**Background**

A public rehabilitation service runs clinics where people who have lost a right hand try out and train with a powered prosthesis before one is fitted. The clinics need a right prosthetic hand with five digits on a bench mounting tube. It must look, weigh and grip like a hand that could be worn. The service buys by tender, 100 hands a year. A wrist coupling for wearing the hand is not part of this order.

**Goals**

- Hold round objects in the whole hand, pinch small ones between thumb and index, and hold a card or key against the side of the index.
- Carry 1 kg in a whole-hand grasp, and keep hold of it if the supply fails.
- Pinch with at least 15 N at the fingertip.
- Close fully in 0.8 s without load, and change from one grasp to another in 1.5 s.
- Report grip force at the thumb and at least two fingers.

**Constraints**

- Length from wrist face to fingertip at most 215 mm; palm at most 100 mm wide across the knuckles.
- Mass at most 650 g, with tube and socket.
- Supply 9 V, with 24 W of rated drive power. Supply and CAN pair share one four-pin M8 connector, which carries 3 A at most.
- The bench stand grips a level round tube of 12 mm over 30 mm of its length. The hand points 19 degrees upward from it. The connector sits at the tube's free end.
- Tube and lead must come off with hand tools, without unsoldering.
- Indoor use, in sessions of an hour with a short grasp every ten seconds. Staff wipe the hand with a damp cloth, so no moving mechanism may lie open.
- Price aim: 12,000 euros a hand.

**Design reasoning**

## What the grasps demand

A 1 kg object weighs 10 N. If silicone grips it with a friction coefficient of 0.3, each side needs 10 / (2 × 0.3) = 17 N. A 15 N pinch at an index tip 87 mm from its knuckle needs 1.3 N m there, and as much at the thumb, whose tip is 88 mm out. The load must stay held without current. The supply allows 24 W, so the number of motors matters more than anything else.

## Three motors for six movements

| Question | Chosen | Alternative | Why it loses |
|---|---|---|---|
| Motors | three of 8 W: thumb, index, other fingers | one for each of six movements | 48 W against 24 W, and about 52 g more |
| Thumb swing | stepped by the index motor | a fourth motor | 32 W against 24 W |
| Fingers | one rigid curved link each | a second hinge in each | four more hinges and linkages to pay for |
| Holding | self-locking worms | spur gears with brakes | three brakes to house and switch |
| Last three fingers | geared together | a differential | more parts in the width of the palm |

Rigid, geared fingers don't wrap round odd shapes. I set the little finger 10 degrees or more further closed than its neighbours, so that it lands early on a cylinder.

## One worm drive, used three times

Each 10 mm gearmotor gives 0.2 N m for a short time. A single-start worm turns a 28-tooth bronze wheel at about 44% efficiency: 0.2 × 28 × 0.44 = 2.46 N m. The lead angle is atan(0.7 / 8.1) = 4.9 degrees, below the friction angle of about 6 degrees that this efficiency implies, so at rest the wheel can't drive the worm back.

The force that turns the wheel is 2.46 N m / 9.8 mm = 251 N, and it acts along the worm. A thrust bearing at each end takes it, and the motor's shaft floats in a flatted socket, so the gearhead carries torque only.

| Axis | Needed | Available at peak |
|---|---|---|
| Thumb flexion | 1.3 N m | 2.46 N m, or 31 N at the pad, 80 mm out |
| Index knuckle | 1.3 N m | 1.5 N m fully closed, 3.0 N m nearly open |
| Three fingers together | 1.0 N m for 17 N at 60 mm | 2.46 × 20/22 × 0.82 = 1.8 N m |

## How the index moves the thumb

The index motor turns a 6.5 mm crank, whose rod pulls the index root 5.8 mm from its knuckle. When crank and rod lie in line, the index is fully open and hardly moves. The crank turns through 180 degrees across this dead point, so the index can close on either side of it.

While the crank passes through the 72 degrees round the dead point, crossed gears turn a Geneva driver twice as fast, and its pin swings the thumb by 36 degrees. Outside that span a disc locks the thumb, so grip forces don't reach the motor through this path.

Full torque is allowed only outside the step. There the rod sits at least 4.3 mm off the crank's axis and pulls at most 2.46 N m / 4.3 mm = 570 N. That puts 570 / (3 × 4) = 48 MPa on its bushes, which are rated at 140. During the step the controller limits the motor to 0.6 A, and a thumb that meets something simply stops.

## Three fingers on one countershaft

The third wheel turns a 22-tooth gear, which drives a countershaft with three 20-tooth pinions. Each meshes with a toothed sector on a finger root. The three knuckles are parallel, so the teeth bear across their whole face. The visible fan of the fingers lies in how their shells sit on the roots. One milled block holds forks, countershaft and worm, so their bores share one reference.

## From palm to bench stand

A 3 mm plate carries the drive blocks below and the board above. The tube runs 28 mm into clamp and frame. The printed clamp stops it turning and sliding, while the aluminium frame takes the bending. Payload and hand give 9.8 N × 165 mm + 5.5 N × 80 mm = 2.06 N m. At the tube's notch, with 55 mm³ of section modulus, that is 37 MPa. With a notch factor of 3 it is 111 MPa against a yield of 240, and each lift's ±44 MPa against a fatigue strength of 97.

## Materials for 100 hands a year

| Pieces | Material | Process and what it asks |
|---|---|---|
| Shells, spines, clamp, button, bead ring, thumb core | PA12 | sintered; no moulds, 0.2 mm of play |
| Covers, pads, sleeves | silicone | simple moulds; pads moulded onto the spines, the rest stretched off cores |
| Frame, blocks, finger roots, thumb body and carrier | aluminium 7075-T6 | milled; related bores in one set-up |
| Carrier and wrist plates | aluminium 7075-T6 | laser-cut, then drilled |
| Tube | aluminium 6061-T6 | cut from drawn tube |
| Worms, shafts, headed pins, spur gears, crank, rod, Geneva parts | 42CrMo4 | turned, hobbed or milled; hardened, except crank and rod |
| Crossed gears | 16MnCr5 | hobbed, case-hardened |
| Worm wheels, plain bushes | phosphor bronze | turned; wheels throated and hobbed |
| Worm plugs | brass C360 | turned |

The price aim settles two choices. Sintering avoids injection moulds for two undercut shells, and all three drives share the same motor, worm and plug. Motors, rolling bearings, rod bushes, spring and dowel pins, screws, shims, gauges and the M8 socket are bought.

## Keeping cloth and water out

The four silicone knuckle covers are bonded into one boot. Their beads are squeezed between the shells and a ring. A folded silicone cover closes the thumb opening, and its flange is bonded under the shell. The back shell's lip lies in non-setting sealant, and a foam washer seals the button.

## Leads that cross moving joints

Thumb leads pass close to both thumb axes. Gauge leads loop over the index and middle knuckles with slack for a full fist. The supply lead leaves the tube through an open-ended slot, and its plug fits through the frame's passage, so tube and lead come out together.

## Putting it together and opening it again

1. Build the thumb base, index drive, knuckle block and thumb separately, choosing shims for each worm.
2. Dowel and screw the first three under the plate; add board, wrist plate, clamp and tube.
3. Fit the ring, knuckle covers and palm shell; pin the thumb in place and pull on its cover.
4. Plug in the leads, close the back, then screw on the fingers and bond their cuffs.

Four screws free the back shell: two in the wrist face and one at each side. Replacing a finger means cutting its bonded cuff.

## Verdict against the brief

- **Three grasps:** met; index and thumb tips, 87 and 88 mm from pivots 56 mm apart in side view, meet, and the swing takes the thumb to the index's side. It locks in two positions, with none between.
- **1 kg:** met by calculation, 31 N at the thumb and 30 N at the last three fingers against 17 N. Holding without supply is to be tested under shaking; if the worm slips, it needs a smaller lead angle.
- **15 N pinch:** to be tested; 1.5 N m / 87 mm = 17 N at full closure, the weakest place, and friction in the linkage may use up that margin. Its losses must be worked out; above 13%, the rod has to pull further than 5.8 mm from the knuckle.
- **Closing in 0.8 s:** to be tested; the index is slowest, 96 degrees of crank at 158 degrees/s = 0.61 s, which leaves 0.19 s for starting, stopping and its cover's pull.
- **Grasp change in 1.5 s:** to be tested; at most 132 degrees of crank until the thumb has swung, then 65 degrees of thumb: 197 / 158 = 1.25 s, without the time to start and stop the motors or the drag of the covers.
- **Force reports:** met; thumb, index and middle finger have gauges.
- **Length and width:** met; about 191 mm with the middle finger open, and 87 mm.
- **Mass:** met; 565 g specified, which is 553 g of pieces and 12 g allowed for leads, grease and the board's components. Both are estimates, so the first hand must be weighed.
- **Supply:** met; three 8 W motors at 9 V, held to 2.8 A, plus 0.15 A of electronics: at most 2.95 A against 3 A. Three motors squeezing together slow down. If that control fails, the board's 4 A fuse can't protect the connector, so it must be smaller.
- **Stand, angle and connector:** met; 51 mm of 12 mm tube stands free, at 19 degrees, with the M8 socket at its end.
- **Tube removal:** met; two cross screws, and the lead's plug under the back shell.
- **Hour-long sessions:** to be tested. Unloaded, the gearhead input reaches 740 × 64 = 47,000 rpm for up to 1.1 s at a time, above usual steady ratings, so its maker must approve that for 360 grasps an hour, or another gearhead be chosen. The motors' heat must be worked out.
- **Wiping:** to be tested; the mechanism is covered, but no sealing class is claimed.
- **100 a year:** not shown; the processes need no injection moulds, but the hours for two hands a week have to be added up.
- **Price:** not costed; sintered shells and the shared drive serve it, but quotes must be gathered before release.

Current limits and a watchdog both depend on the controller, so each hand is to come with a stop button in a small box for the bench, built from bought parts. The box goes between the supply's lead and the M8 socket. Pressed, the button latches and breaks the 9 V wire, which feeds all three motors; its contact is rated for 5 A DC, and the CAN pair runs straight through. When the supply returns, the controller must move nothing until it gets a new command. Neither the box nor this behaviour is in the model yet; the first trial needs both.

A manual release that opens thumb and fingers without supply or controller is missed. The worms would hold a caught finger even without current, and the stop button doesn't change that. Opening the thumb by 30 degrees takes 28 × 30 / 360 = 2.3 turns of its worm. It has to be worked out how a key gets to each of the three worms from outside without letting water in, and whether it can turn them under full grip, with the gearheads behind them. The model doesn't have this release, and the hand needs it before release to production.

design.py (build123d, millimetres) builds the pieces and their assembly, and ends with product, the parts list, where each made piece names the folder of its shop programs. Part 1 of 4:

FILE: design.py
"""A right prosthetic hand with five digits and three motors, on its display tube."""

import collections
import functools
import math

from build123d import *


# The hand's own frame: origin in the middle of the wrist face, x toward the forearm, y toward the little finger, z out of the back.
WRIST_HEIGHT, WRIST_TILT = 34, 19

# ---- Shells
WALL, PRINTED_PLAY = 2.0, 0.2
# x, radial side, ulnar side, palm, back, fullness of back and of palm, fall toward the ulnar side
SHELL_ROWS = [
    (0, -27, 27, -21.3, 22.4, 2.4, 2.4, 0),
    (-12, -29, 28.5, -21, 22.3, 2.45, 2.6, 0),
    (-25, -33, 31.5, -21, 23.3, 2.5, 2.9, 0),
    (-38, -37, 35, -21, 24.2, 2.55, 3.2, 0),
    (-51, -40, 38.5, -21, 24.6, 2.6, 3.4, 0.01),
    (-66, -42, 41.5, -20.6, 24.1, 2.7, 3.6, 0.03),
    (-80, -43, 43.5, -19.8, 22.1, 2.95, 3.9, 0.06),
    (-90, -43, 44, -18.2, 19.8, 3.3, 4.4, 0.08),
    (-102, -42.5, 44, -16.5, 17.3, 3.5, 4.6, 0.09),
]
WRIST_ROUND = 1.8
MOUTH_X, MOUTH_LEAN, MOUTH_BOW, MOUTH_CREST = -95, 0.15, 0.0022, -5  # the edge at the knuckles leans forward and is bowed
MOUTH_LIP = (240, 15, 1.2)  # it runs forward into the web between index and middle finger: angle, spread, how far
SEAM = [(-104, 4.6), (-93, 7), (-71, 11.4), (-49, 14.8), (-34, 16.3), (-23, 15.4), (-10, 11.6), (0, 9.6), (4, 9.2)]
SEAM_GAP = 0.2
# The thumb opening: x, and the angle round the shell (180 is the radial side, 270 the palm)
OPENING = [(-81.9, 247), (-80.2, 224), (-75.5, 199), (-68, 182), (-51, 174), (-31, 166), (-18.5, 176), (-12.2, 203),
           (-11.3, 226), (-18, 243), (-27, 268), (-41, 284), (-57, 287), (-69, 284), (-77, 276), (-81, 263)]
FIELD = [(-8, -22.5), (-8, 21.5), (-30, 25), (-54, 31), (-72, 24), (-72, -26), (-54, -34), (-30, -27)]
FIELD_DEPTH, BEVEL = 0.5, (2.2, 0.9)  # the bevel round the thumb opening: width and depth
PANEL_AT, PANEL_SIZE = (-38, -1), (27, 13)
STAR_PITCH, STAR_ROW, STAR_ARM, STAR_WIDTH, STAR_DEPTH, STAR_MARGIN = 4.8, 4.4, 1.9, 0.7, 0.6, 1.9
BUTTON_AT, BUTTON_D, BUTTON_PROUD, BUTTON_HOLE = (-86.5, -11), 7, 1.2, 7.5
BUTTON_SEAL, SEAL_SEAT, SEAL_SQUEEZE, BUTTON_RIM = (7.5, 10, 1), 1.6, 0.35, 0.8  # a foam washer between the button's rim and a flat seat under the shell
SIDE_SCREW_X, SIDE_SCREW_Z = dict(index=-84.5, little=-82.5), 2
WRIST_SCREWS = [(side * y, z) for y, z in ((11, 13), (19.5, -2), (16, -9)) for side in (-1, 1)]

# ---- Fingers, drawn straight: origin in the root, -x along the first phalanx
FINGERS = ("index", "middle", "ring", "little")
ROOT_AT = dict(index=(-103, -30, 0.5), middle=(-107.5, -8.2, -1.5), ring=(-104.5, 11.6, -6.5), little=(-101, 31.7, -9.2))
SPLAY = dict(index=-2, middle=1, ring=5, little=10)
FLEXED = dict(index=8, middle=15.5, ring=13.5, little=25.5)
LONGER = dict(index=0, middle=1, ring=4.5, little=-3.3)  # first phalanx, against the index
TIP_SCALE = dict(index=1, middle=1.02, ring=0.92, little=0.78)
GIRTH = dict(index=1, middle=0.94, ring=0.93, little=0.84)
# Sections: x and z of the back, x and z of the palm side, width
NECK_ROWS = [(-7.2, 8.2, -10.8, -8.4, 15.4), (-9.5, 8.2, -13.3, -8.4, 15.4)]
SLEEVE_ROWS = [(-10.6, 12.4, -15.4, -9.8, 19.6), (-12, 13, -16.6, -10.1, 20), (-23.5, 11, -26, -9, 19), (-38, 8.5, -36.5, -8.5, 18)]
TIP_ROWS = [(-38, 8.5, -36.5, -8.5, 18), (-44, 8, -40, -9.4, 18.2), (-50, 6, -45, -11, 18), (-60, -0.5, -53, -13.7, 17),
            (-70.8, -8.2, -61, -17.6, 15.8), (-75.8, -14.7, -67.5, -23, 14.8), (-80.3, -21, -74.5, -26.7, 12.6),
            (-82.6, -24.4, -79.5, -27.4, 8.6), (-83.3, -25.7, -82.4, -26.7, 3)]
BAND_X, BAND_WIDTH = -37, 3.2
PAD_EDGE = [(-90, -29), (-83.5, -25.6), (-74, -19), (-65, -11), (-56, -4.5), (-47.5, 1), (-43.5, 0.5), (-41, -4), (-40.2, -9), (-40, -16)]
KEEL = [(-38, 3), (-50, 3), (-70, -11), (-77, -20.5), (-75, -22.3), (-62, -14), (-48, -7), (-38, -5)]
KEEL_WIDTH, KEEL_HOLE, KEEL_HOLES = 4, 2.4, [(-49, -3.4), (-55.5, -7), (-62, -11.2)]
SPIGOT_START, SPIGOT_SIZE, BARB = -19, (13.6, 13), [(-20, 0), (-21.5, 0.5), (-22.3, 0.5), (-22.5, 0)]
FINGER_FULLNESS = 2.5

# ---- Knuckle covers, one to a finger: they meet in the lines that run from the webs to the shell
COVER_WALL, BEAD, BEAD_SPAN = 1.0, 0.7, (2, 3.6)  # from and to, behind the shell's edge
RING_SPAN, RING_THICK, RING_SQUEEZE, RING_RIM = (0.6, 5), 1.2, 0.1, 20
LIP_ROW = (-4.2, 13.4, -9, -10.4)
LIP_WIDTH = dict(index=23.6, middle=21.4, ring=20.4, little=21.6)
WEB_ANGLE = 28
CUFF_ROWS = [(-6.6, 8.2, -10.2, -8.4, 15.4), (-8.9, 8.2, -12.7, -8.4, 15.4)]

# ---- Thumb cover
THUMB_SKIN, THUMB_LOOSE, THUMB_GRIP = 1.2, 0.3, 4  # the core is gripped from that section on
CORE_RELIEF = (34, 45, 20)  # the bevel that clears the shell in the key grip: where it crosses the thumb's x, its roll and its slope
LEAD_ROOM = (6.5, 6.4)  # the flute for the motor's lead, which may lie 20 degrees off either way: from the motor's axis, and across
THUMB_ROOT = [(-79.3, -18, -23.4), (-76.5, -26, -21.9), (-71.4, -32, -18.6), (-64, -36, -15.3), (-55.4, -37, -13.6), (-46, -36, -14.3),
              (-37.4, -33, -18.2), (-31.2, -27, -24.5), (-28, -17, -31.8), (-30.5, -8, -32.5), (-37, -2.5, -31.5), (-46, 0, -30),
              (-56, 0.5, -29), (-66, -0.5, -27.5), (-73.5, -4.5, -26), (-78, -10.5, -24.6)]
THUMB_Y = -19
THUMB_ROWS = [(-81.5, -27.6, -42, -43.2, 33), (-86, -30.8, -61, -51, 30), (-95, -36.5, -79, -58.3, 27.5), (-108.7, -44.2, -97.2, -68.8, 26.5),
              (-118.9, -50.7, -109.5, -73.5, 24.5), (-124.8, -57.2, -117.9, -74.7, 19.5), (-126.9, -64, -123.1, -73.2, 11), (-126.8, -68.2, -125.9, -70.4, 2.8)]
FOLDS, FOLD_RISE, FOLD_SAG = (0, 0.37, 0.68, 1), 0.2, 2.5  # the folds are hollow toward the wrist
FOLD_MERGE, FOLD_MERGE_AT = 0.068, 11  # toward the web the two folds next to the shell run into one: how high, and where round the rim
FLANGE_WIDTH, FLANGE_THICK = 2.5, 0.7

# ---- Knuckles and their gear row, whose axes are all parallel
COUNTER_AT, COUNTER_SPLAY = (-91.5, 10, -3), SPLAY["ring"]
SPUR_MODULE, SPUR_TEETH, JACK_TEETH, SPUR_FACE, CENTRES_PLAY = 0.7, 20, 22, 4, 0.01
SECTOR_TEETH, SECTOR_BACK = 9, 12
SPUR_CENTRES = SPUR_MODULE * SPUR_TEETH + CENTRES_PLAY
CORE_Y = dict(middle=-21, ring=-0.4, little=22.8)  # along the countershaft
DROP = dict(middle=-2, ring=17, little=17)  # how far each knuckle lies below the countershaft, in degrees
GEAR_SIDE = dict(index=1, middle=1, ring=-1, little=-1)
CORE_WIDTH, CORE_HUB, CORE_DEPTH, SPIGOT_MIDDLE = 5, 12, 6, -29
WAIST, WAIST_DEPTH, GAUGE_X, GAUGE_SIZE = (-18, -9.5), 4.6, -13.8, (5, 3.8, 0.2)
TANG_PAST, TANG_SCREW, TANG_SEAT, TANG_PLAY = 4.5, 1.3, -5, 0.15
CHEEK, NOSE, BRIDGE, SIDE_PLAY = 2.5, 8.8, 4.6, 0.1
BRIDGE_X, INDEX_BRIDGE_X = (-6.5, 6.5), (8.5, 37)  # from the countershaft; from the index knuckle
BLOCK_CORNER, BLOCK_STEP, LUG = 3.2, (-1.8, 24.2, 2.8), 5.6  # the step: its corner, where it begins, and how deep it is

# ---- Shafts, hubs and bushes: pivots of 4 mm, and 6 mm where they carry a drive's torque. All of them, and all teeth, run in lithium grease with MoS2.
PIVOT_D, PIVOT_FLAT, SHAFT_D, SHAFT_FLAT = 4, 1.7, 6, 2
SLIDE_FIT, RUNNING_FIT, PRESS_FIT, GLUE_GAP = 0.01, 0.03, 0.02, 0.03
HUB_D, HUB_LENGTH, CROSS_PIN, BOSS_D, LEAD_IN = 10, 4, 2, 5.6, 0.3
PIVOT_SEAT, SHAFT_SEAT, BUSH_COLLAR, BUSH_RIM = 5.5, 8, 1.5, 0.5
DOWEL_D, DOWEL_R = 2, 3.9  # two spring dowels carry the torque from a gear into a core, and from the Geneva wheel into the carrier
PRESSURE_ANGLE, BACKLASH, WHEEL_BACKLASH = 20, 0.025, 0.06
CLIP_GROOVE, CLIP_SEAT, CLIP_THICK = 2.3, 0.65, 0.6

# ---- Worm drives, in the frame of the wheel: y its axis, the worm above it, the motor toward +x
WORM_MODULE, WORM_D, WHEEL_TEETH, WHEEL_FACE, WHEEL_D, WHEEL_BOSS = 0.7, 8.1, 28, 6, 22, 9.6
WORM_THINNING = 0.15  # the steel thread gives this much of its thickness to the bronze teeth
WHEEL_SECTOR, WHEEL_BACK = 13, 17.6  # the thumb's wheel: the teeth that it keeps, and its smooth back
WORM_CENTRES, WORM_LEAD = (WORM_D + WORM_MODULE * WHEEL_TEETH) / 2, math.pi * WORM_MODULE
LEAD_ANGLE = math.degrees(math.atan(WORM_MODULE / WORM_D))
WORM_HALF, WORM_SEAT, WORM_SOCKET, WORM_HOLLOW, SOCKET_PLAY = 4.9, 6.2, 5.2, 2.2, 0.05
SHIM_D, SHIM_THICK, TIMING_BORE = 8, 0.3, 6  # the middle size of the shims that set a worm's end play and aim its motor's lead
THRUST_D, THRUST_WIDTH, THRUST_WASHER = 10, 4, 1.2  # thrust ball bearing F4-10M, at each end of a worm
PLAIN_D, PLAIN_WIDTH, BEARING_RACE, RACE_RELIEF, RACE_GAP = 8, 2, 5, 5.5, 0.2  # ball bearing MR84, beyond each thrust bearing
REAMER_PILOT = 7.4  # the thumb's front bearing lies beyond a boring head's reach: its shoulder is what the reamer leaves
WORM_SHOULDERS, THRUST_END = (WORM_SEAT - SHIM_THICK, WORM_SEAT), WORM_SEAT + THRUST_WIDTH
WORM_END = THRUST_END + RACE_GAP + PLAIN_WIDTH
MOUNT_WIDTH, MOUNT_X, MOUNT_SLOT, SLOT_CORNER, FORK_X, FORK_BOSS = 13, (-13, 14.7), 7.2, 2.1, 10, 12
MOUNT_LOW, MOUNT_TOP = WORM_CENTRES - MOUNT_WIDTH / 2, WORM_CENTRES + MOUNT_WIDTH / 2
WHEEL_ROOMS = [(11.8, MOUNT_LOW), (9.3, 11.4)]  # half length and top of the slot, and of the window to the worm
PLUG_D, PLUG_PITCH, PLUG_THREAD, PLUG_PILOT, PLUG_HEAD, PLUG_FLATS, PLUG_TAPPED = 11, 0.75, 2.5, (11.2, 0.9), (12.8, 2.4), 12, 5.6
MOTOR_D, MOTOR_PILOT, MOTOR_ROOM, GEARHEAD_LENGTH, MOTOR_LENGTH = 10, 1.5, 11.6, 16, 28
MOTOR_NOSE, MOTOR_NOSE_PITCH, MOTOR_NOSE_LENGTH = 5.5, 0.5, 3
MOTOR_SHAFT, MOTOR_FLAT, MOTOR_SHAFT_LENGTH = 2, 0.75, 8
MOTOR_X = MOUNT_X[1] + PLUG_HEAD[1] - MOTOR_PILOT + SHIM_THICK
MOTOR_END = MOTOR_X + GEARHEAD_LENGTH + MOTOR_LENGTH
PLATE_Z, PLATE_THICK, WHEEL_Z = 10, 3, -7
EAR_X, EAR_WIDTH = (-12, 2), 5.3

# ---- Index linkage: angles from the finger's way toward the palm
CRANK_X, INDEX_WHEEL_Y, CRANK_EYE, CRANK_REACH, CRANK_HOLE, OUTRIGGER_D = 30, 12.4, 6.8, 9.1, 90, 9
CRANK_R, ROCKER_R, ROCKER_OPEN, CRANK_PAST = 6.5, 5.8, 36, 36
PIN_D, PIN_HEAD, PIN_HEAD_THICK = 3, 4, 0.4
ROD_THICK, ROD_EYE, ROD_WIDTH, ROD_ROOT, ROD_BUSH = 4, 6.4, 2, 1.6, 4.5  # the eyes take wrapped bushes 3 x 4.5 x 4
CLEVIS_Y = (-CORE_WIDTH / 2, INDEX_WHEEL_Y - MOUNT_WIDTH / 2 - BUSH_RIM - SIDE_PLAY)  # rocker and crank both straddle the rod
ROD_Y = (sum(CLEVIS_Y) - ROD_THICK) / 2
ROD_SLOT = (ROD_Y - SIDE_PLAY, ROD_Y + ROD_THICK + SIDE_PLAY)
ROCKER_END, ROCKER_SLOT, CRANK_SLOT = WAIST[1], (-8.6, -0.7), -2.6  # where the rocker's cheeks end; the end and the floor of its slot; the floor of the crank's

# ---- Travel from the pose as drawn, and the metal stops beyond both ends of it
FINGER_RANGE, CRANK_RANGE, INDEX_RANGE, THUMB_RANGE, OVERRUN = [-12, 68], [-120, 60], [-20, 68], [-50, 15], 2
STOP_PIN, STOP_PROUD, STOP_R, STOP_ANGLE, HEEL_SIZE, HEEL_ROOT = (3, 12), 4.4, 7.5, 68, (8, 3.6), 1.3  # at the ring finger's knuckle
CRANK_STOP_LOW, CRANK_STOP_ROUND, TAIL_SIZE = 5.3, 1.5, (9, 4)
ANCHOR_R, ANCHOR_BOSS, ANCHOR_PLAY = 6.2, 15, 0.2  # the pin that holds the thumb's wheel is also its stop

# ---- Thumb opposition, in the frame of its axis: x along it
OPPOSITION_AT, OPPOSITION_SPLAY, OPPOSITION_STEP = (-48, -8, -6), 10, 36
CROSS_MODULE, CROSS_TEETH, CROSS_FACE, CROSS_HUB, CROSS_GEAR_PIN = 0.6, (20, 10), 5, 8, 1.5
CROSS_HELIX = (90 - OPPOSITION_SPLAY + SPLAY["index"]) / 2  # both left-handed
CROSS_CENTRES = CROSS_MODULE * sum(CROSS_TEETH) / 2 / math.cos(math.radians(CROSS_HELIX)) + 0.03
GENEVA_CENTRES, GENEVA_PIN, GENEVA_DISC, GENEVA_PLAY, GENEVA_HORN, GENEVA_ROUND, GENEVA_THICK = 14, 2, 3.8, 0.05, 33, 0.4, 3
DRIVER_Z = WHEEL_Z + CROSS_CENTRES - OPPOSITION_AT[2]
DRIVER_Y = math.sqrt(GENEVA_CENTRES ** 2 - DRIVER_Z ** 2)
DRIVER_D, DRIVER_THICK, DISC_RELIEF, PINION_BOSS = 12.4, 3, 0.35, 6
FRONT_WALL, REAR_WALL, WALL_Y, WALL_FOOT = (-19.3, -13.8), (16, 20), (-4.1, 13.2), 5.2
TIE_Y, TIE_TOP, KEEL_LOW, PROW_Y, SOCKET_HALF = 8, -0.8, 4.3, (-0.6, 4.2), 7.3
OUTER_WALL, OUTER_WALL_Z = (-35.8, -32.8), (6.6, 15.2)  # on the prow: it carries the driver's shaft beyond the cross pinion
FRAME_CORNER, PROW_CORNER, GENEVA_ROOM, WALL_STEP = 3.2, 1.6, -5.5, -3.4
CARRIER_ROLL, CARRIER_REACH, PIVOT_X, CARRIER_NOSE, CARRIER_CHEEK, CARRIER_BRIDGE = 22, 17.5, -3.2, 5, 2.9, 6.7
CARRIER_HUB, CARRIER_BOSS, CARRIER_SCREW_X = 12.4, 8.4, 8
THUMB_SLOPE = 27  # below the opposition axis
THUMB_TANG, THUMB_ROOT_X, THUMB_END, THUMB_PIN_X, THUMB_GAUGE_X, THUMB_CORNER = (7.5, 5.5), MOUNT_X[1], 56, 44, 22, (3.6, 2)
PIVOT_HEAD, PIVOT_TIP = (5.5, 0.8), 1.6  # the thumb's two pins: the head, and what stands out at the clip

# ---- Carrier plate, board and wrist
PLATE_OUTLINE = [(-91.5, -32), (-86, -33.5), (-64, -31.5), (-64, -14), (-20.5, -13), (-20.5, 12), (-85, 18), (-85, 24.2), (-95.8, 24.8),
                 (-98, 8), (-99.5, -15), (-95, -22), (-95, -29)]
PLATE_PLAY, PLATE_CORNER, MOTOR_SLOT, PLATE_WINDOW = 0.3, 2, 8.8, (7.2, 7.5)
# Each block lies on the plate's underside with screws fore and aft, and two dowels; in the block's own frame
PLATE_SCREWS = dict(frame=[(-30.7, 1.8), (-16.5, -0.8), (-16.5, 4.2), (19, 9.5), (22, 15.3)], index=[(11.5, 1), (11.5, 7), (34, 1.5), (20.3, 21.9), (29.5, 21.9)],
                    knuckle=[(-3.7, -21), (-3.7, -3), (-2.4, 11.6), (3.7, -22), (3.7, -16), (3.7, -3)])
PLATE_DOWELS = dict(frame=[(-24, 1.8), (24, 8.5)], index=[(17, 0.5), (27.5, 1.5)], knuckle=[(-1.5, -16.5), (-2.8, 6.5)])
THREAD_DEPTH, HOLE_DEPTH = 4, 4.8
BOARD_X, BOARD_Y, BOARD_THICK, BOARD_GAP, BOARD_CORNER = (-90, -25), (-21.5, 21.5), 1, 1, 2
BOARD_Z = PLATE_Z + PLATE_THICK + BOARD_GAP
BOARD_SCREWS = [(-80, 6.5), (-78.8, -7.2), (-44, -8.3), (-44, 7.8)]
SWITCH_SIZE, SWITCH_KEY, SWITCH_TRAVEL = (5.2, 5.2, 1.2), (2, 0.3), 0.25
# The mouths of the board's sockets, and the way that each faces
MOUTHS = dict(supply=(BOARD_X[1], 9, 0), index=(BOARD_X[1], -10, 0), fingers=(-50, BOARD_Y[1], 90), thumb=(-55.3, BOARD_Y[0], 270),
              thumb_gauges=(-69.5, BOARD_Y[0], 270), index_gauges=(-79, BOARD_Y[0], 270), middle_gauges=(BOARD_X[0] + 3, -1, 180))
FLANGE_X, WRIST_PLATE_X, FOOT_X, FOOT_HALF = (-4.5, -WALL), (-7.5, -4.5), -11.5, 14.5
WRIST_PLATE_SIZE, WRIST_PLATE_Z, WRIST_BORE = (44, 35, 15), 0.5, 14.5
FOOT_SCREWS = [(y, z) for y in (-11.5, 11.5) for z in (-7.5, 6.5)]
CLAMP_AT, CLAMP_WIDTH, CLAMP_Z, CLAMP_SLIT = (6.6, 0, 4.6), 16, (-9.8, 10.5), (6.4, 0.8)
CLAMP_EAR = (-1.4, 5.6, 6)  # on the far jaw: x, z and diameter
CLAMP_SCREW_X, PINCH_Z, COTTER_Z, PINCH_SEAT, COTTER_SEAT = -3.5, 7.6, -5, -4, -7.2
NUT_SEAT, NUT_FLATS, NUT_THICK = 6.2, 5.5, 2.4  # M3
NOTCH, SOCKET_SPARE = 3.1, 1.5
TUBE_D, TUBE_WALL, TUBE_LENGTH, TUBE_DEPTH, TUBE_PLAY = 12, 1.5, 79, 28, 0.05  # it runs through the clamp into the frame
TUBE_SLOT, CABLE_X, CABLE_WAY, CABLE_FLOOR = (12, 3.2), -15, (10.5, 6), -1  # the supply lead rises through the tube's open slot and a way that its plug passes
SOCKET_THREAD, SOCKET_PITCH, SOCKET_TAIL, SOCKET_FACE, SOCKET_FLANGE = 10, 0.75, 12, 3, 13  # M8 A-coded socket
SIDE_SEAT = dict(index=5.9, little=3.8)
SIDE_BOSS = dict(index=6.8, little=5)
TAB_WIDTH, TAB_THICK, TAB_RISE = 6.4, 2.3, dict(index=13.4, little=9.5)
LAP_X, LAP_THICK, LAP_Z = (-82, -9), 1.1, (-1.5, 2)  # the lip behind the seam
WRIST_SINK = 0.9


# ---- Frames

HAND = Pos(0, 0, WRIST_HEIGHT) * Rot(0, WRIST_TILT, 0)
COUNTER = Pos(*COUNTER_AT) * Rot(0, 0, -COUNTER_SPLAY)


def sin(degrees):
    return math.sin(math.radians(degrees))


def cos(degrees):
    return math.cos(math.radians(degrees))


def point(place, x=0, y=0, z=0):
    return (place * Pos(x, y, z)).position


def posed(finger):
    """The frame of a finger's skins, which fan out from their roots."""
    return Pos(*ROOT_AT[finger]) * Rot(0, 0, -SPLAY[finger]) * Rot(0, -FLEXED[finger], 0)


def knuckle_xz(finger):
    """A geared knuckle, seen from the countershaft."""
    return -SPUR_CENTRES * cos(DROP[finger]), -SPUR_CENTRES * sin(DROP[finger])


def knuckle(finger):
    """A knuckle's frame in the hand, y along its axis."""
    if finger == "index":
        return Pos(*ROOT_AT[finger]) * Rot(0, 0, -SPLAY[finger])
    x, z = knuckle_xz(finger)
    return COUNTER * Pos(x, CORE_Y[finger], z)


def aim(finger):
    """How far a core is flexed, to point at the middle of its spine's spigot."""
    p = point(knuckle(finger).inverse() * posed(finger), SPIGOT_MIDDLE)
    return round(math.degrees(math.atan2(-p.Z, -p.X)), 1)


def beam(finger):
    """The frame of a finger's core."""
    return knuckle(finger) * Rot(0, -aim(finger), 0)


def tang_x(finger):
    """Where the band lies on the core."""
    return round(point(beam(finger).inverse() * posed(finger), BAND_X - LONGER[finger]).X, 1)


def slot(finger):
    """The faces of a knuckle's cheeks. The index has its rod where the others have their gear."""
    near = CORE_WIDTH / 2 + SIDE_PLAY + BUSH_RIM
    far = INDEX_WHEEL_Y - MOUNT_WIDTH / 2 if finger == "index" else near + SPUR_FACE
    return tuple(sorted((-GEAR_SIDE[finger] * near, GEAR_SIDE[finger] * far)))


def block_slot(finger):
    """The same faces along the countershaft."""
    return tuple(CORE_Y[finger] + y for y in slot(finger))


def mesh_y(finger):
    return CORE_Y[finger] + GEAR_SIDE[finger] * (CORE_WIDTH + SPUR_FACE) / 2


def along_y(y=0.0, spin=0.0):
    """Lays a round piece along y; its flat, on +x, is turned by spin."""
    return Pos(0, y, 0) * Rot(0, spin, 0) * Rot(-90, 0, 0)


def along_x(x=0.0, spin=0.0):
    """Lays a round piece along x; its flat is turned by spin from +y toward +z."""
    return Pos(x, 0, 0) * Rot(spin, 0, 0) * Location(Plane.YZ)


def toward(a, b):
    """The spin about y that points from a to b."""
    return math.degrees(math.atan2(a[1] - b[1], b[0] - a[0]))


def meshed(way, spin, teeth, own_teeth, near):
    """The spin of a gear that lies that way from its mate; of all that mesh, the one nearest to near."""
    pitch = 360 / own_teeth
    return near + (way + 180 + pitch / 2 - (spin - way) * teeth / own_teeth - near + pitch / 2) % pitch - pitch / 2


def pin_xz(radius, angle, centre=(0, 0)):
    return centre[0] - radius * cos(angle), centre[1] - radius * sin(angle)


# The gear row. All cross pins and set screws face the palm.
COUNTER_SPIN = 90
WHEEL_SPAN = MOUNT_WIDTH / 2 + BUSH_RIM + SIDE_PLAY
JACK_XZ = (math.sqrt((SPUR_MODULE * (SPUR_TEETH + JACK_TEETH) / 2 + CENTRES_PLAY) ** 2 - (WHEEL_Z - COUNTER_AT[2]) ** 2), WHEEL_Z - COUNTER_AT[2])
JACK_Y = mesh_y("little") - SPUR_FACE / 2 - WHEEL_SPAN  # the wheel of the three fingers, along the countershaft
JACK_SPIN = meshed(toward((0, 0), JACK_XZ), COUNTER_SPIN, SPUR_TEETH, JACK_TEETH, 105)
FINGER_DRIVE = COUNTER * Pos(JACK_XZ[0], JACK_Y, JACK_XZ[1])
KNUCKLE_SPIN = {f: meshed(180 - DROP[f], COUNTER_SPIN, SPUR_TEETH, SPUR_TEETH, 90 + sum(FINGER_RANGE) / 2 - DROP[f]) for f in DROP} | {"index": -90 - aim("index")}
BLOCK_Y = (block_slot("middle")[0] - CHEEK, block_slot("little")[1] + CHEEK)
BLOCK_WALL = (block_slot("middle")[1], block_slot("ring")[0])  # between the middle and the ring finger: it locates the countershaft

# The index linkage. At the dead point crank and rod lie in line, and the index is fully open.
CRANK_XZ = (CRANK_X, WHEEL_Z - ROOT_AT["index"][2])
ROD_LENGTH = math.dist(CRANK_XZ, pin_xz(ROCKER_R, ROCKER_OPEN)) - CRANK_R
CRANK_ANGLE = 180 - toward(CRANK_XZ, pin_xz(ROCKER_R, ROCKER_OPEN)) % 360 + CRANK_PAST
CRANK_PIN = pin_xz(CRANK_R, CRANK_ANGLE, CRANK_XZ)
ROCKER_ANGLE = 180 - toward((0, 0), CRANK_PIN) - math.degrees(math.acos(
    (math.hypot(*CRANK_PIN) ** 2 + ROCKER_R ** 2 - ROD_LENGTH ** 2) / (2 * math.hypot(*CRANK_PIN) * ROCKER_R)))
ROCKER_PIN = pin_xz(ROCKER_R, ROCKER_ANGLE)
CRANK_SPIN = 180 - CRANK_ANGLE - CRANK_HOLE  # the shaft's flat and holes
CRANK = knuckle("index") * Pos(CRANK_XZ[0], 0, CRANK_XZ[1])
INDEX_DRIVE = CRANK * Pos(0, INDEX_WHEEL_Y, 0)
ROD = knuckle("index") * Pos(ROCKER_PIN[0], 0, ROCKER_PIN[1]) * along_y(ROD_Y, toward(ROCKER_PIN, CRANK_PIN))

# The Geneva drive, at the end of its step. The crossed gears sit where their axes pass each other.
OPPOSITION = Pos(*OPPOSITION_AT) * Rot(0, 0, -OPPOSITION_SPLAY)
DRIVER = OPPOSITION * Pos(0, DRIVER_Y, DRIVER_Z)
DRIVER_WAY = math.degrees(math.atan2(DRIVER_Z, DRIVER_Y))
GENEVA_R, GENEVA_PIN_R = GENEVA_CENTRES * cos(OPPOSITION_STEP / 2), GENEVA_CENTRES * sin(OPPOSITION_STEP / 2)
SLOT_SPIN, DRIVER_SPIN = DRIVER_WAY + OPPOSITION_STEP / 2, DRIVER_WAY + 90 + OPPOSITION_STEP / 2
CROSS_X = -point(CRANK.inverse() * DRIVER).X / sin(2 * CROSS_HELIX)
CROSS_Y = point(CRANK.inverse() * DRIVER, CROSS_X).Y
CROSS_SPIN = -90 + 180 / CROSS_TEETH[1] + (CRANK_SPIN + 90) * CROSS_TEETH[0] / CROSS_TEETH[1]
OUTRIGGER_Y = round(CROSS_Y - CROSS_FACE / 2 - HUB_LENGTH - SIDE_PLAY - BUSH_RIM, 1)  # the crank shaft's second bush, next to the cross gear
PINION_SPIN = 90 + (CROSS_SPIN - 90 + 180 / CROSS_TEETH[1]) % (360 / CROSS_TEETH[1]) - 180 / CROSS_TEETH[1]  # its pin faces the back
PINION_X = (OUTER_WALL[1] + BUSH_RIM + SIDE_PLAY / 2, FRONT_WALL[0] - BUSH_RIM - SIDE_PLAY / 2)  # it is shut in between two bushes, which take its thrust
PINION_PIN_X = (CROSS_X + CROSS_FACE / 2 + PINION_X[1]) / 2
DRIVER_X = FRONT_WALL[1] + BUSH_RIM + SIDE_PLAY / 2
GENEVA_X = DRIVER_X + DRIVER_THICK + 0.15
CARRIER = OPPOSITION * Rot(-CARRIER_ROLL, 0, 0)
CARRIER_X = (GENEVA_X + GENEVA_THICK, PIVOT_X + CARRIER_NOSE)
PIVOT = CARRIER * Pos(PIVOT_X, 0, -CARRIER_REACH)
THUMB = PIVOT * Rot(0, 180 - THUMB_SLOPE, 0)
ANCHOR_SPIN = 90 + sum(THUMB_RANGE) / 2  # opposite the worm, in the middle of the thumb's travel
ANCHOR = THUMB * along_y(0, ANCHOR_SPIN) * Pos(ANCHOR_R, 0, 0)
TANG_Y, TANG_Z = ((end - size, end) for end, size in zip((MOUNT_WIDTH / 2, MOUNT_LOW - 0.2), THUMB_TANG))  # to one side, clear of the shell in the key grip
THUMB_PIN = Pos(THUMB_PIN_X, sum(TANG_Y) / 2, sum(TANG_Z) / 2) * along_y()
CARRIER_HALF = WHEEL_SPAN + CARRIER_CHEEK

STOP = Rot(0, -STOP_ANGLE, 0) * Pos(STOP_R, 0, 0)
CLAMP = Pos(*CLAMP_AT) * Rot(0, -WRIST_TILT, 0)
BLOCKS = dict(frame=OPPOSITION, index=knuckle("index"), knuckle=COUNTER)


def side_screw(finger):
    """The shell's fastener on the outer cheek of the index or the little finger, z outward."""
    out, at = -GEAR_SIDE[finger], knuckle(finger).position
    y, splay = slot(finger)[out > 0] + out * CHEEK, COUNTER_SPLAY if finger == "little" else SPLAY[finger]
    x = (SIDE_SCREW_X[finger] - at.X - (y + out * SIDE_SEAT[finger]) * sin(splay)) / cos(splay)
    return Pos(x, y, SIDE_SCREW_Z - at.Z) * Rot(-90 * out, 0, 0)


def under_plate(name):
    """The plate's underside, in a block's frame."""
    return PLATE_Z - BLOCKS[name].position.Z


def on_plate(spots):
    """The blocks' screws or dowels, in the hand."""
    return [tuple(point(frame, *p))[:2] for name, frame in BLOCKS.items() for p in spots[name]]


# ---- Sculpted skins

def loop(points):
    """A smooth closed curve through points, as four quarters."""
    n, twice = len(points) // 4, list(points) * 2
    way = lambda k: (twice[k + 1] - twice[k - 1]) * (2 / 3) - (twice[k + 2] - twice[k - 2]) / 12
    return [Edge.make_spline(twice[k:k + n + 1], [way(k), way(k + n)], parameters=list(range(n + 1)), scale=False) for k in range(0, 4 * n, n)]


def skin(*loops):
    """The faces that run smoothly through a row of closed curves."""
    if len(loops) == 2:
        return [Face.make_surface_from_curves(a, b) for a, b in zip(*loops)]
    return Shell.make_loft([Wire(edges) for edges in loops]).faces()


def solid(faces):
    body = Solid(Shell(faces))
    return body if body.volume > 0 else Solid(body.wrapped.Reversed())


def tube(*runs, closed=False):
    """A solid through runs of curves, creased where one run ends and the next begins; flat at both ends, or closed on itself."""
    ends = [] if closed else [Face(Wire(runs[0][0])), Face(Wire(runs[-1][-1]))]
    return solid([face for run in runs for face in skin(*run)] + ends)


def steps(*wires):
    return list(zip(wires, wires[1:]))


def oval(angle, fullness):
    """A point of the unit oval: 2 is a circle, 4 nearly a square."""
    r = (abs(cos(angle)) ** fullness + abs(sin(angle)) ** fullness) ** (-1 / fullness)
    return r * cos(angle), r * sin(angle)


def row_point(row, angle, fullness=FINGER_FULLNESS, inset=0.0, y=0.0):
    """A point of a digit's section; 90 degrees is the row's first point."""
    top, bottom = Vector(row[0], y, row[1]), Vector(row[2], y, row[3])
    across, up = oval(angle, fullness)
    half = (top - bottom) / 2
    return bottom + half + half * (up * (1 - inset / half.length)) + Vector(0, across * (row[4] / 2 - inset), 0)


def row_points(row):
    return [row_point(row, 22.5 * k - 45) for k in range(16)]


def row_loop(row):
    return loop(row_points(row))


def eased(rings, count):
    """Rings at even steps, on smooth curves through the given ones: a loft through uneven sections bulges."""
    gaps = [sum((q - p).length for p, q in zip(a, b)) / len(a) for a, b in steps(*rings)]
    rates = [[(q - p) / h for p, q in zip(a, b)] for (a, b), h in zip(steps(*rings), gaps)]
    ways = [rates[0], *([(p * h + q * g) / (g + h) for p, q in zip(a, b)] for (a, b), (g, h) in zip(steps(*rates), steps(*gaps))), rates[-1]]
    out = []
    for i in range(count):
        s, k = i * sum(gaps) / count, 0
        while s > gaps[k]:
            s, k = s - gaps[k], k + 1
        t, h = s / gaps[k], gaps[k]
        out.append([a * ((1 + 2 * t) * (1 - t) ** 2) + p * (t * (1 - t) ** 2 * h) + b * (t * t * (3 - 2 * t)) + q * (t * t * (t - 1) * h)
                    for a, b, p, q in zip(rings[k], rings[k + 1], ways[k], ways[k + 1])])
    return out + [rings[-1]]


def doubled(points):
    """A closed row of points with a smooth one set between each two."""
    n = len(points)
    return [p for k in range(n) for p in (points[k], (points[k] + points[(k + 1) % n]) * (9 / 16) - (points[k - 1] + points[(k + 2) % n]) / 16)]


@functools.cache
def shell_row(x):
    k = min(max(sum(row[0] > x for row in SHELL_ROWS) - 1, 0), len(SHELL_ROWS) - 2)
    before, a, b, after = (SHELL_ROWS[min(max(i, 0), len(SHELL_ROWS) - 1)] for i in range(k - 1, k + 3))
    h = b[0] - a[0]
    t = (x - a[0]) / h
    return [(1 + 2 * t) * (1 - t) ** 2 * a[i] + t * (1 - t) ** 2 * h * (b[i] - before[i]) / (b[0] - before[0])
            + t * t * (3 - 2 * t) * b[i] + t * t * (t - 1) * h * (after[i] - a[i]) / (after[0] - a[0]) for i in range(1, 8)]


def shell_point(x, angle, depth=0.0):
    """A point of the shell, or so far under it; 0 degrees is the ulnar side, 90 the back."""
    y0, y1, z0, z1, back, palm, fall = shell_row(x)

    def on(a):
        across, up = oval(a, back if sin(a) > 0 else palm)
        y = (y0 + y1) / 2 + across * (y1 - y0) / 2
        return Vector(x, y, (z0 + z1) / 2 + up * (z1 - z0) / 2 - fall * y * (0.7 - 0.4 * up))
    along = (on(angle + 0.5) - on(angle - 0.5)).normalized()
    return on(angle) + Vector(0, -along.Z, along.Y) * depth


def shell_normal(x, angle):
    return (shell_point(x, angle + 1) - shell_point(x, angle - 1)).cross(shell_point(x + 0.5, angle) - shell_point(x - 0.5, angle)).normalized()


def angle_at(x, y, side=1):
    """The angle at which the back (side 1) or the palm (side -1) passes y."""
    low, high = 0.0, 180.0
    for _ in range(16):
        middle = (low + high) / 2
        low, high = (middle, high) if shell_point(x, side * middle).Y > y else (low, middle)
    return low if side > 0 else 360 - low


def shell_loop(x, depth=0.0):
    return loop([shell_point(x, 10 * k - 60, depth) for k in range(36)])


def shell_run(start, depth):
    end = SHELL_ROWS[-1][0]
    return [shell_loop(start + (end - start) * k / 12, depth) for k in range(13)]


def mouth_point(angle, behind, depth):
    """A point so far behind the shell's edge at the knuckles."""
    p = shell_point(MOUTH_X, angle)
    lip = MOUTH_LIP[2] * math.exp(-((angle % 360 - MOUTH_LIP[0]) / MOUTH_LIP[1]) ** 2)
    return shell_point(MOUTH_X - MOUTH_LEAN * p.Z + MOUTH_BOW * (p.Y - MOUTH_CREST) ** 2 - lip + behind, angle, depth)


def mouth_loop(behind, depth):
    return loop([mouth_point(10 * k - 60, behind, depth) for k in range(36)])


@functools.cache
def opening_points(wider=0.0, depth=0.0):
    """The rim of the thumb opening, so much wider and so far under the shell's face."""
    places = doubled([Vector(x, angle) for x, angle in OPENING])
    rim = [shell_point(p.X, p.Y) for p in places]
    middle, points = sum(rim, Vector()) / len(rim), []
    for k, p in enumerate(places):
        normal = shell_normal(p.X, p.Y)
        aside = (rim[(k + 1) % len(rim)] - rim[k - 1]).cross(normal).normalized()
        points.append(rim[k] + aside * math.copysign(1, aside.dot(rim[k] - middle)) * wider - normal * depth)
    return points


THUMB_WAY = Vector(0, -sin(35), -cos(35))  # the way in which the opening faces


def opening_far(distance, size=1.0):
    """The opening's outline on a plane so far out of the hand."""
    rim = opening_points()
    middle = sum(rim, Vector()) / len(rim)
    return loop([middle + (p - middle - THUMB_WAY * (p - middle).dot(THUMB_WAY)) * size + THUMB_WAY * distance for p in rim])


@functools.cache
def shell_blank():
    """Both shells as one: closed at the wrist, open at the knuckles, with a groove for the knuckle covers' beads and their ring."""
    rounding = [shell_loop(-WRIST_ROUND * (1 - sin(a)), WRIST_ROUND * (1 - cos(a))) for a in (80, 55, 28, 0)]
    far, rear = shell_loop(SHELL_ROWS[-1][0] - 8, -3), RING_SPAN[1] + PRINTED_PLAY
    with BuildPart() as blank:
        add(tube(rounding, shell_run(-WRIST_ROUND, 0)))
        add(tube(*steps(shell_loop(MOUTH_X + 1, 9), mouth_loop(0, WALL + 2), mouth_loop(0, 1), mouth_loop(2, -1), mouth_loop(1, -4), far)), mode=Mode.SUBTRACT)
        add(tube(shell_run(-WALL, WALL)), mode=Mode.SUBTRACT)
        groove = [mouth_loop(behind, depth) for behind, depth in ((BEAD_SPAN[0], WALL + 1), (BEAD_SPAN[0], WALL - BEAD), (rear, WALL - BEAD), (rear, WALL + 1))]
        add(tube(*steps(*groove, groove[0]), closed=True), mode=Mode.SUBTRACT)
    return blank.part


def beyond_seam(side):
    """All that lies above (1) or below (-1) the seam."""
    line = [(x, z - side * SEAM_GAP / 2) for x, z in SEAM]
    with BuildPart() as room:
        with BuildSketch(Plane.XZ):
            with BuildLine():
                Spline(*line)
                Polyline(line[-1], (line[-1][0], 40 * side), (line[0][0], 40 * side), line[0])
            make_face()
        extrude(amount=60, both=True)
    return room.part


def on_back(x, y):
    """The plane that touches the back of the hand over x, y."""
    angle = angle_at(x, y)
    normal = shell_normal(x, angle)
    return Plane(shell_point(x, angle), Vector(1, 0, 0) - normal * normal.X, normal)


def field_depth(x):
    """The patterned field sinks in behind the knuckles."""
    return FIELD_DEPTH * min(1, max(0.3, (x + 78) / 20))


def star_places():
    """Rows that are evenly spaced round the back; along each, the stars point one way and the other by turns."""
    field, places = Face(Face(Wire.make_polygon(FIELD)).outer_wire().offset_2d(-STAR_MARGIN)), []
    for i in range(13):
        for j in range(-8, 9):
            x = -11 - STAR_PITCH * (i + j % 2 / 2)
            bend = 0.6 * (shell_row(x)[1] - shell_row(x)[0])
            y = PANEL_AT[1] + bend * math.sin(STAR_ROW * j / bend)
            if field.is_inside((x, y, 0)) and (abs(x - PANEL_AT[0]) > PANEL_SIZE[0] / 2 + 2.2 or abs(y - PANEL_AT[1]) > PANEL_SIZE[1] / 2 + 1.4):
                places.append(Location(on_back(x, y).offset(-field_depth(x) - STAR_DEPTH)) * Rot(0, 0, 90 + 180 * i))
    return places


# ---- Fingers

def along(finger, x, z):
    """A point of the index, moved to its place on this finger."""
    if x > BAND_X:
        return x - LONGER[finger] * max(0, (x - SPIGOT_START) / (BAND_X - SPIGOT_START)), z
    return x - LONGER[finger] + min(0, x - BAND_X + BAND_WIDTH) * (TIP_SCALE[finger] - 1), z * TIP_SCALE[finger]


def finger_row(finger, row):
    x, z = along(finger, (row[0] + row[2]) / 2, (row[1] + row[3]) / 2)
    dx, dz = (row[0] - row[2]) / 2 * GIRTH[finger], (row[1] - row[3]) / 2 * GIRTH[finger]
    return x + dx, z + dz, x - dx, z - dz, row[4] * GIRTH[finger]


@functools.cache
def fingertip(finger):
    """Spine and pad as one, from the band to the tip."""
    return tube([loop(ring) for ring in eased([row_points(finger_row(finger, row)) for row in TIP_ROWS], 20)])


def tang(finger):
    """The core's frame at the band, seen from the finger's skins."""
    return posed(finger).inverse() * beam(finger) * Pos(tang_x(finger), 0, 0)


@functools.cache
def pad_room(finger):
    """What the silicone fills: all under the spine's edge, less the keel and the tang's boss."""
    edge = [along(finger, *p) for p in PAD_EDGE]
    with BuildPart() as keel:
        with BuildSketch(Plane.XZ):
            Polygon(*[along(finger, *p) for p in KEEL], align=None)
            with Locations(*[along(finger, *p) for p in KEEL_HOLES]):
                Circle(KEEL_HOLE / 2 * TIP_SCALE[finger], mode=Mode.SUBTRACT)
        extrude(amount=KEEL_WIDTH / 2, both=True)
        with Locations(tang(finger) * Pos(-4, 0, 0)):
            Box(6, CORE_WIDTH + 2.8, CORE_DEPTH + 2.8)
    with BuildPart() as room:
        with BuildSketch(Plane.XZ):
            with BuildLine():
                Spline(*edge)
                Polyline(edge[-1], (edge[-1][0], -45), (edge[0][0], -45), edge[0])
            make_face()
        extrude(amount=15, both=True)
        add(keel.part, mode=Mode.SUBTRACT)
    return room.part


def spigot(finger, start, end, grip=0.0):
    """The spine's stem inside the sleeve, with a barb against the knuckle cover's pull."""
    width, height = (size * GIRTH[finger] - 2 * grip for size in SPIGOT_SIZE)
    return tube(*steps(*(row_loop((x, height / 2 + rise, x, -height / 2 - rise, width + 2 * rise)) for x, rise in ((start, 0), *BARB, (end, 0)))))


def sleeve_body(finger):
    neck, rows = [row_loop(row) for row in NECK_ROWS], [row_loop(finger_row(finger, row)) for row in SLEEVE_ROWS]
    return tube(*steps(*neck, *rows[:2]), rows[1:])


def sleeve_bore(finger, past=1.0):
    """It grips the spigot by 0.1 all round."""
    return spigot(finger, NECK_ROWS[0][0] + past, BAND_X - LONGER[finger] - 2 - past, 0.1)


# ---- Knuckle cover

def lobe_angles(finger):
    """The arcs of one finger's lobe, between the webs that it shares with its neighbours: the outer fingers have one, the inner ones two."""
    spread = lambda a, b, n: [a + (b - a) * k / n for k in range(n + 1)]
    if finger == "index":
        return [spread(WEB_ANGLE, 90, 3) + spread(90, 270, 8)[1:] + spread(270, 360 - WEB_ANGLE, 3)[1:]]
    if finger == "little":
        return [spread(180 + WEB_ANGLE, 270, 3) + spread(270, 450, 8)[1:] + spread(450, 540 - WEB_ANGLE, 3)[1:]]
    return [spread(WEB_ANGLE, 180 - WEB_ANGLE, 6), spread(180 + WEB_ANGLE, 360 - WEB_ANGLE, 6)]

COVER_ARCS = [("index", 0), ("middle", 1), ("ring", 1), ("little", 0), ("ring", 0), ("middle", 0)]  # in their order round the hand


def lobe_arcs(finger, row, inset=0.0, fullness=FINGER_FULLNESS):
    return [[point(posed(finger), *row_point(row, a, fullness, inset)) for a in angles] for angles in lobe_angles(finger)]


@functools.cache
def lip_arcs(inset):
    """The cover's outline just before the folds, where the four lobes still hang together."""
    x0, z0, x1, z1 = LIP_ROW
    arcs = [lobe_arcs(f, (x0 + inset, z0, x1 + inset, z1, LIP_WIDTH[f]), inset, 2.9)[k] for f, k in COVER_ARCS]
    for a, b in zip(arcs, arcs[1:] + arcs[:1]):
        a[-1] = b[0] = (a[-1] + b[0]) / 2
    return arcs


def divisions(x):
    """The y of the three upright planes on which the covers meet, half way between their fingers."""
    arcs = lip_arcs(0)
    webs = [(arcs[k][0] + arcs[-k][-1]) / 2 for k in (1, 2, 3)]
    return [web.Y + (web.X - x) * sin((SPLAY[a] + SPLAY[b]) / 2) for web, (a, b) in zip(webs, steps(*FINGERS))]


def on_division(p):
    return Vector(p.X, min(divisions(p.X), key=lambda y: abs(y - p.Y)), p.Z)


@functools.cache
def mouth_angles():
    """For each point of the lip, its angle on the shell."""
    back, palm = ([angle_at(MOUTH_X, y, side) for y in divisions(MOUTH_X)] for side in (1, -1))
    ends = [(back[0], palm[0]), *steps(*palm), (palm[2], back[2] + 360), *steps(*back[::-1])]
    return [[a + (b - a) * (i / n - 0.03 * sin(360 * i / n) * (n > 6)) for i in range(n + 1)] for (a, b), n in zip(ends, (14, 6, 6, 14, 6, 6))]


def mouth_arcs(behind, depth):
    return [[mouth_point(a, behind, depth) for a in angles] for angles in mouth_angles()]


def curve(points):
    return Edge.make_spline(points, parameters=list(range(len(points))))


def band(*rings):
    """Faces through rings of arcs."""
    return skin(*([curve(arc) for arc in ring] for ring in rings))


def lobe_ring(arcs):
    """One finger's arcs, closed by its webs."""
    webs = [[a[-1], (a[-1] + b[0]) / 2, b[0]] for a, b in zip(arcs, arcs[1:] + arcs[:1])]
    return [part for pair in zip(arcs, webs) for part in pair]


def neck_ring(finger, row, inset):
    """The same ring, where it lies round the sleeve's neck."""
    ring = lobe_ring(lobe_arcs(finger, row, inset))
    for web, angles in zip(ring[1::2], lobe_angles(finger)):
        web[1] = point(posed(finger), *row_point(row, angles[-1] + WEB_ANGLE, inset=inset))
    return ring


@functools.cache
def cover_stations(inset):
    """The arcs of all four covers, outside (0) or inside (the wall): over the bead, at the shell's edge, and out to the lip."""
    bead = 0 if inset else BEAD
    rows, lip = [mouth_arcs(behind, WALL + inset - rise) for behind, rise in ((BEAD_SPAN[1], bead), (BEAD_SPAN[0] + 0.2, bead), (BEAD_SPAN[0], 0), (0, 0))], lip_arcs(inset)
    swell = [[(p + q) / 2 + Vector(0, p.Y - q.Y, math.copysign(p.Z - q.Z, p.Z)) * 0.12 for p, q in zip(a, b)] for a, b in zip(rows[-1], lip)]
    return [*rows, swell, lip]


def cover_arcs(finger, inset):
    """One finger's share of each station."""
    own = [COVER_ARCS.index((finger, k)) for k in range(len(lobe_angles(finger)))]
    return [[[on_division(arcs[k][0]), *arcs[k][1:-1], on_division(arcs[k][-1])] for k in own] for arcs in cover_stations(inset)]


def cover_runs(rings):
    """Straight over the bead and under the shell, then in one swell to the lip."""
    return [face for run in [*steps(*rings[:4]), rings[3:]] for face in band(*run)]


def cuff_rings(finger, inset):
    """From the lip into the fold, and along the sleeve's neck, which the cuff grips by 0.1."""
    x0, z0, x1, z1, width = CUFF_ROWS[0]
    rows = (x0 + inset * 0.6, z0, x1 + inset * 0.6, z1, width), CUFF_ROWS[1]
    return [lobe_ring(cover_arcs(finger, inset)[-1]), *(neck_ring(finger, row, inset - COVER_WALL + 0.1) for row in rows)]


# ---- Thumb cover

def thumb_points(row, inset=0.0):
    return [row_point(row, 90 + 11.25 * k, 2.15, inset, THUMB_Y) for k in range(32)]


def thumb_rows(inset):
    """The sleeve's sections; inside, it ends short of the tip by its wall."""
    if not inset:
        return [thumb_points(row) for row in THUMB_ROWS]
    back = Vector(cos(27), 0, sin(27)) * inset
    return [thumb_points(row, inset) for row in THUMB_ROWS[:-2]] + [[p + back * part for p in thumb_points(row, inset * aside)]
                                                                    for row, part, aside in ((THUMB_ROWS[-2], 0.7, 0.7), (THUMB_ROWS[-1], 1, 0))]


@functools.cache
def thumb_side(inset):
    """Runs of curves from the tip over the three folds to the shell's opening: the outer face (0), or the inner one (the wall)."""
    rim, root = opening_points(0.6, 0), doubled([Vector(p) for p in THUMB_ROOT])
    count = len(rim)

    def outward(ring, onward):
        return [(onward[k] - ring[k]).cross(ring[(k + 1) % count] - ring[k - 1]).normalized() for k in range(count)]

    def ring(part, rise=0.0, merging=False):
        flat = [a + (b - a) * part for a, b in zip(rim, root)]
        normals = outward(flat, [p + b - a for p, a, b in zip(flat, rim, root)])
        sags = [FOLD_SAG * sin(180 * part ** 0.75) * max(0, cos(360 * k / count - 190)) ** 4 for k in range(count)]
        rises = [rise + merging * (FOLD_MERGE - rise) * min(1, max(0, 2 * cos(360 * k / count - FOLD_MERGE_AT) - 0.4)) for k in range(count)]
        return [p + n * (up * min((b - a).length, 24) - sag) - (n * (1 - part) + m * part) * inset for p, n, m, a, b, up, sag in zip(flat, normals, mitres, rim, root, rises, sags)]

    below, above = outward(root, [b + b - a for a, b in zip(rim, root)]), outward(root, thumb_rows(0)[0])
    mitres = [(n + m) / max(1 + n.dot(m), 0.9) for n, m in zip(below, above)]
    runs = []
    for a, b in steps(*FOLDS):
        runs.append([ring(part := a + (b - a) * s, FOLD_RISE * (b - a) * h, abs(part - FOLDS[1]) < 0.1) for s, h in ((0, 0), (0.15, 0.6), (0.5, 1), (0.85, 0.6), (1, 0))])
    if inset:
        runs[0] = [opening_points(-THUMB_SKIN, WALL * 0.6), *runs[0][2:]]
    rows = thumb_rows(inset)
    swell = [p * 0.65 + q * 0.35 + (n - p) * 0.7 for p, q, n in zip(ring(1), rows[0], ring(1, 0.06))]
    runs.append(eased([ring(1), swell, *rows], 16))
    return [[loop(points) for points in run[::-1]] for run in runs[::-1]]


def thumb_flange():
    """The rings of the flange that the palm shell holds like a grommet, from the outer face round to the inner one."""
    under = WALL + FLANGE_THICK
    return [loop(opening_points(*place)) for place in ((0.6, 0), (0, WALL), (FLANGE_WIDTH, WALL + 0.1), (FLANGE_WIDTH, under), (-0.2, under), (-THUMB_SKIN, WALL * 0.6))]


# ---- Features that many pieces share

ON = (Align.CENTER, Align.CENTER, Align.MIN)


def peg(d, start, end, place=Pos()):
    """A cylinder along the z of a place."""
    return place * Solid.make_cylinder(d / 2, end - start, Plane.XY.offset(start))


def block(xs, ys, zs):
    return Solid.make_box(xs[1] - xs[0], ys[1] - ys[0], zs[1] - zs[0], Plane((xs[0], ys[0], zs[0])))


def flatted(start, end, place=Pos(), d=SHAFT_D, flat=SHAFT_FLAT):
    """A bore or a shaft with one flat, on +x."""
    side = math.sqrt(d * d / 4 - flat * flat)
    rim = Wire([Edge.make_three_point_arc((flat, side, start), (-d / 2, 0, start), (flat, -side, start)), Edge.make_line((flat, -side, start), (flat, side, start))])
    return place * Solid.extrude(Face(rim), (0, 0, end - start))


def turned(*points):
    """A solid turned about z from radii and heights."""
    return Solid.revolve(Face(Wire.make_polygon([(r, 0, z) for r, z in points])), 360, Axis.Z)


def sunk(d, depth, place):
    """The countersunk clearance hole for an ISO 10642 screw, down from a place."""
    return place * turned((0, 0), (1.12 * d + 0.02, 0), (0.55 * d, -0.57 * d - 0.02), (0.55 * d, -depth), (0, -depth))


def lead_in(d, place):
    """The chamfer at a bore's mouth, down from a place."""
    return place * turned((0, 0), (d / 2 + LEAD_IN, 0), (d / 2 - LEAD_IN, -2 * LEAD_IN), (0, -2 * LEAD_IN))


def radial(z=0.0):
    """The place of a set screw or a cross pin, z outward."""
    return Pos(0, 0, z) * Rot(0, 90, 0)


# ---- Covers

def button_place():
    return Location(on_back(*BUTTON_AT))


def wrist_cuts():
    """The window for the clamp and the holes of the six screws in the wrist face."""
    window = CLAMP * block((-20, 0), (-CLAMP_WIDTH / 2 - 0.2, CLAMP_WIDTH / 2 + 0.2), (CLAMP_Z[0] - 0.2, CLAMP_Z[1] + 0.9))
    return [window] + [hole for p in WRIST_SCREWS for hole in (peg(2.3, -3, 1, Pos(0, *p) * along_x()), peg(4.3, -WRIST_SINK, 1, Pos(0, *p) * along_x()))]


def lap(side):
    """A lip under the back shell that stands inside the palm shell's rim. It is laid in a bead of non-setting sealant, which runs on round the wrist."""
    seam, sections = Edge.make_spline([Vector(x, 0, z) for x, z in SEAM]), []
    for k in range(13):
        x = LAP_X[0] + (LAP_X[1] - LAP_X[0]) * k / 12
        z = seam.intersect(Plane.YZ.offset(x)).vertex().Z
        rim = min((shell_point(x, 90 - side * a / 4, WALL) for a in range(120, 360)), key=lambda p: abs(p.Z - z))
        near, far = (rim.Y - side * (PRINTED_PLAY + depth) for depth in (0, LAP_THICK))
        sections.append(Wire.make_polygon([(x, y, z + rise) for y, rise in ((near, LAP_Z[0]), (far, LAP_Z[0]), (far, LAP_Z[1]), (near, LAP_Z[1]))]))
    return Solid.make_loft(sections)


def make_back_shell():
    with BuildPart() as field:
        with BuildSketch(Plane.XY.offset(10)) as outline:
            Polygon(*FIELD, align=None)
            fillet(outline.vertices(), 4)
            with Locations(PANEL_AT):
                RectangleRounded(*PANEL_SIZE, 3, mode=Mode.SUBTRACT)
        extrude(amount=20)
        add(tube([shell_loop(x, field_depth(x)) for x in range(-5, -78, -8)]), mode=Mode.SUBTRACT)
    with BuildSketch() as star:
        with PolarLocations(STAR_ARM / 2, 3):
            Rectangle(STAR_ARM, STAR_WIDTH)
    with BuildPart() as shell:
        add(shell_blank())
        add(beyond_seam(-1), mode=Mode.SUBTRACT)
        for finger, up in (("index", 1), ("little", -1)):  # tabs for the side screws
            with BuildSketch(Plane(knuckle(finger) * side_screw(finger)).offset(0.1)):
                Circle(TAB_WIDTH / 2)
                with Locations((0, up * TAB_RISE[finger] / 2)):
                    Rectangle(TAB_WIDTH, TAB_RISE[finger])
                Circle(1.15, mode=Mode.SUBTRACT)
            extrude(amount=TAB_THICK)
        add([lap(side) for side in (-1, 1)])
        add([field.part, peg(BUTTON_HOLE, -4, 2, button_place()), peg(BUTTON_SEAL[1] + 0.6, -4, -SEAL_SEAT, button_place()), *wrist_cuts()], mode=Mode.SUBTRACT)
        add([place * Solid.extrude(star.face(), (0, 0, 2)) for place in star_places()], mode=Mode.SUBTRACT)
    return shell.part


def make_palm_shell():
    rims = [loop(opening_points(*place)) for place in ((BEVEL[0] + 1.5, -WALL), (BEVEL[0] + 1.3, -0.35), (0.6 - 0.3 * BEVEL[1], BEVEL[1]), (-0.6, 2 * WALL))]
    sides = {finger: knuckle(finger) * side_screw(finger) for finger in SIDE_SEAT}
    with BuildPart() as shell:
        add(shell_blank())
        add(beyond_seam(1), mode=Mode.SUBTRACT)
        add(tube(*steps(opening_far(40, 1.2), *rims, opening_far(-9, 0.4))), mode=Mode.SUBTRACT)
        for finger, place in sides.items():
            add(peg(TAB_WIDTH, TAB_THICK + 0.1, SIDE_BOSS[finger], place))
            add([peg(2.3, 0, 15, place), peg(4.3, SIDE_SEAT[finger], 15, place)], mode=Mode.SUBTRACT)
        add(wrist_cuts(), mode=Mode.SUBTRACT)
    return shell.part


def make_button():
    """A cap with a rim under the shell, and a stem that stands on the switch."""
    place, rim = Pos(-BUTTON_AT[0], -BUTTON_AT[1], 0) * button_place(), SEAL_SQUEEZE - SEAL_SEAT - BUTTON_SEAL[2]
    with BuildPart() as button:
        add(peg(BUTTON_D, rim, BUTTON_PROUD, place))
        chamfer(button.edges().filter_by(GeomType.CIRCLE).sort_by(Axis.Z)[-1], LEAD_IN)
        add(peg(BUTTON_SEAL[1], rim - BUTTON_RIM, rim, place))
        add(peg(2.4, BOARD_Z + BOARD_THICK + SWITCH_SIZE[2] + SWITCH_KEY[1], place.position.Z - WALL))
    return button.part


def cross_screw(z, y=0.0):
    return CLAMP * Pos(CLAMP_SCREW_X, 0, z) * along_y(y, 90)
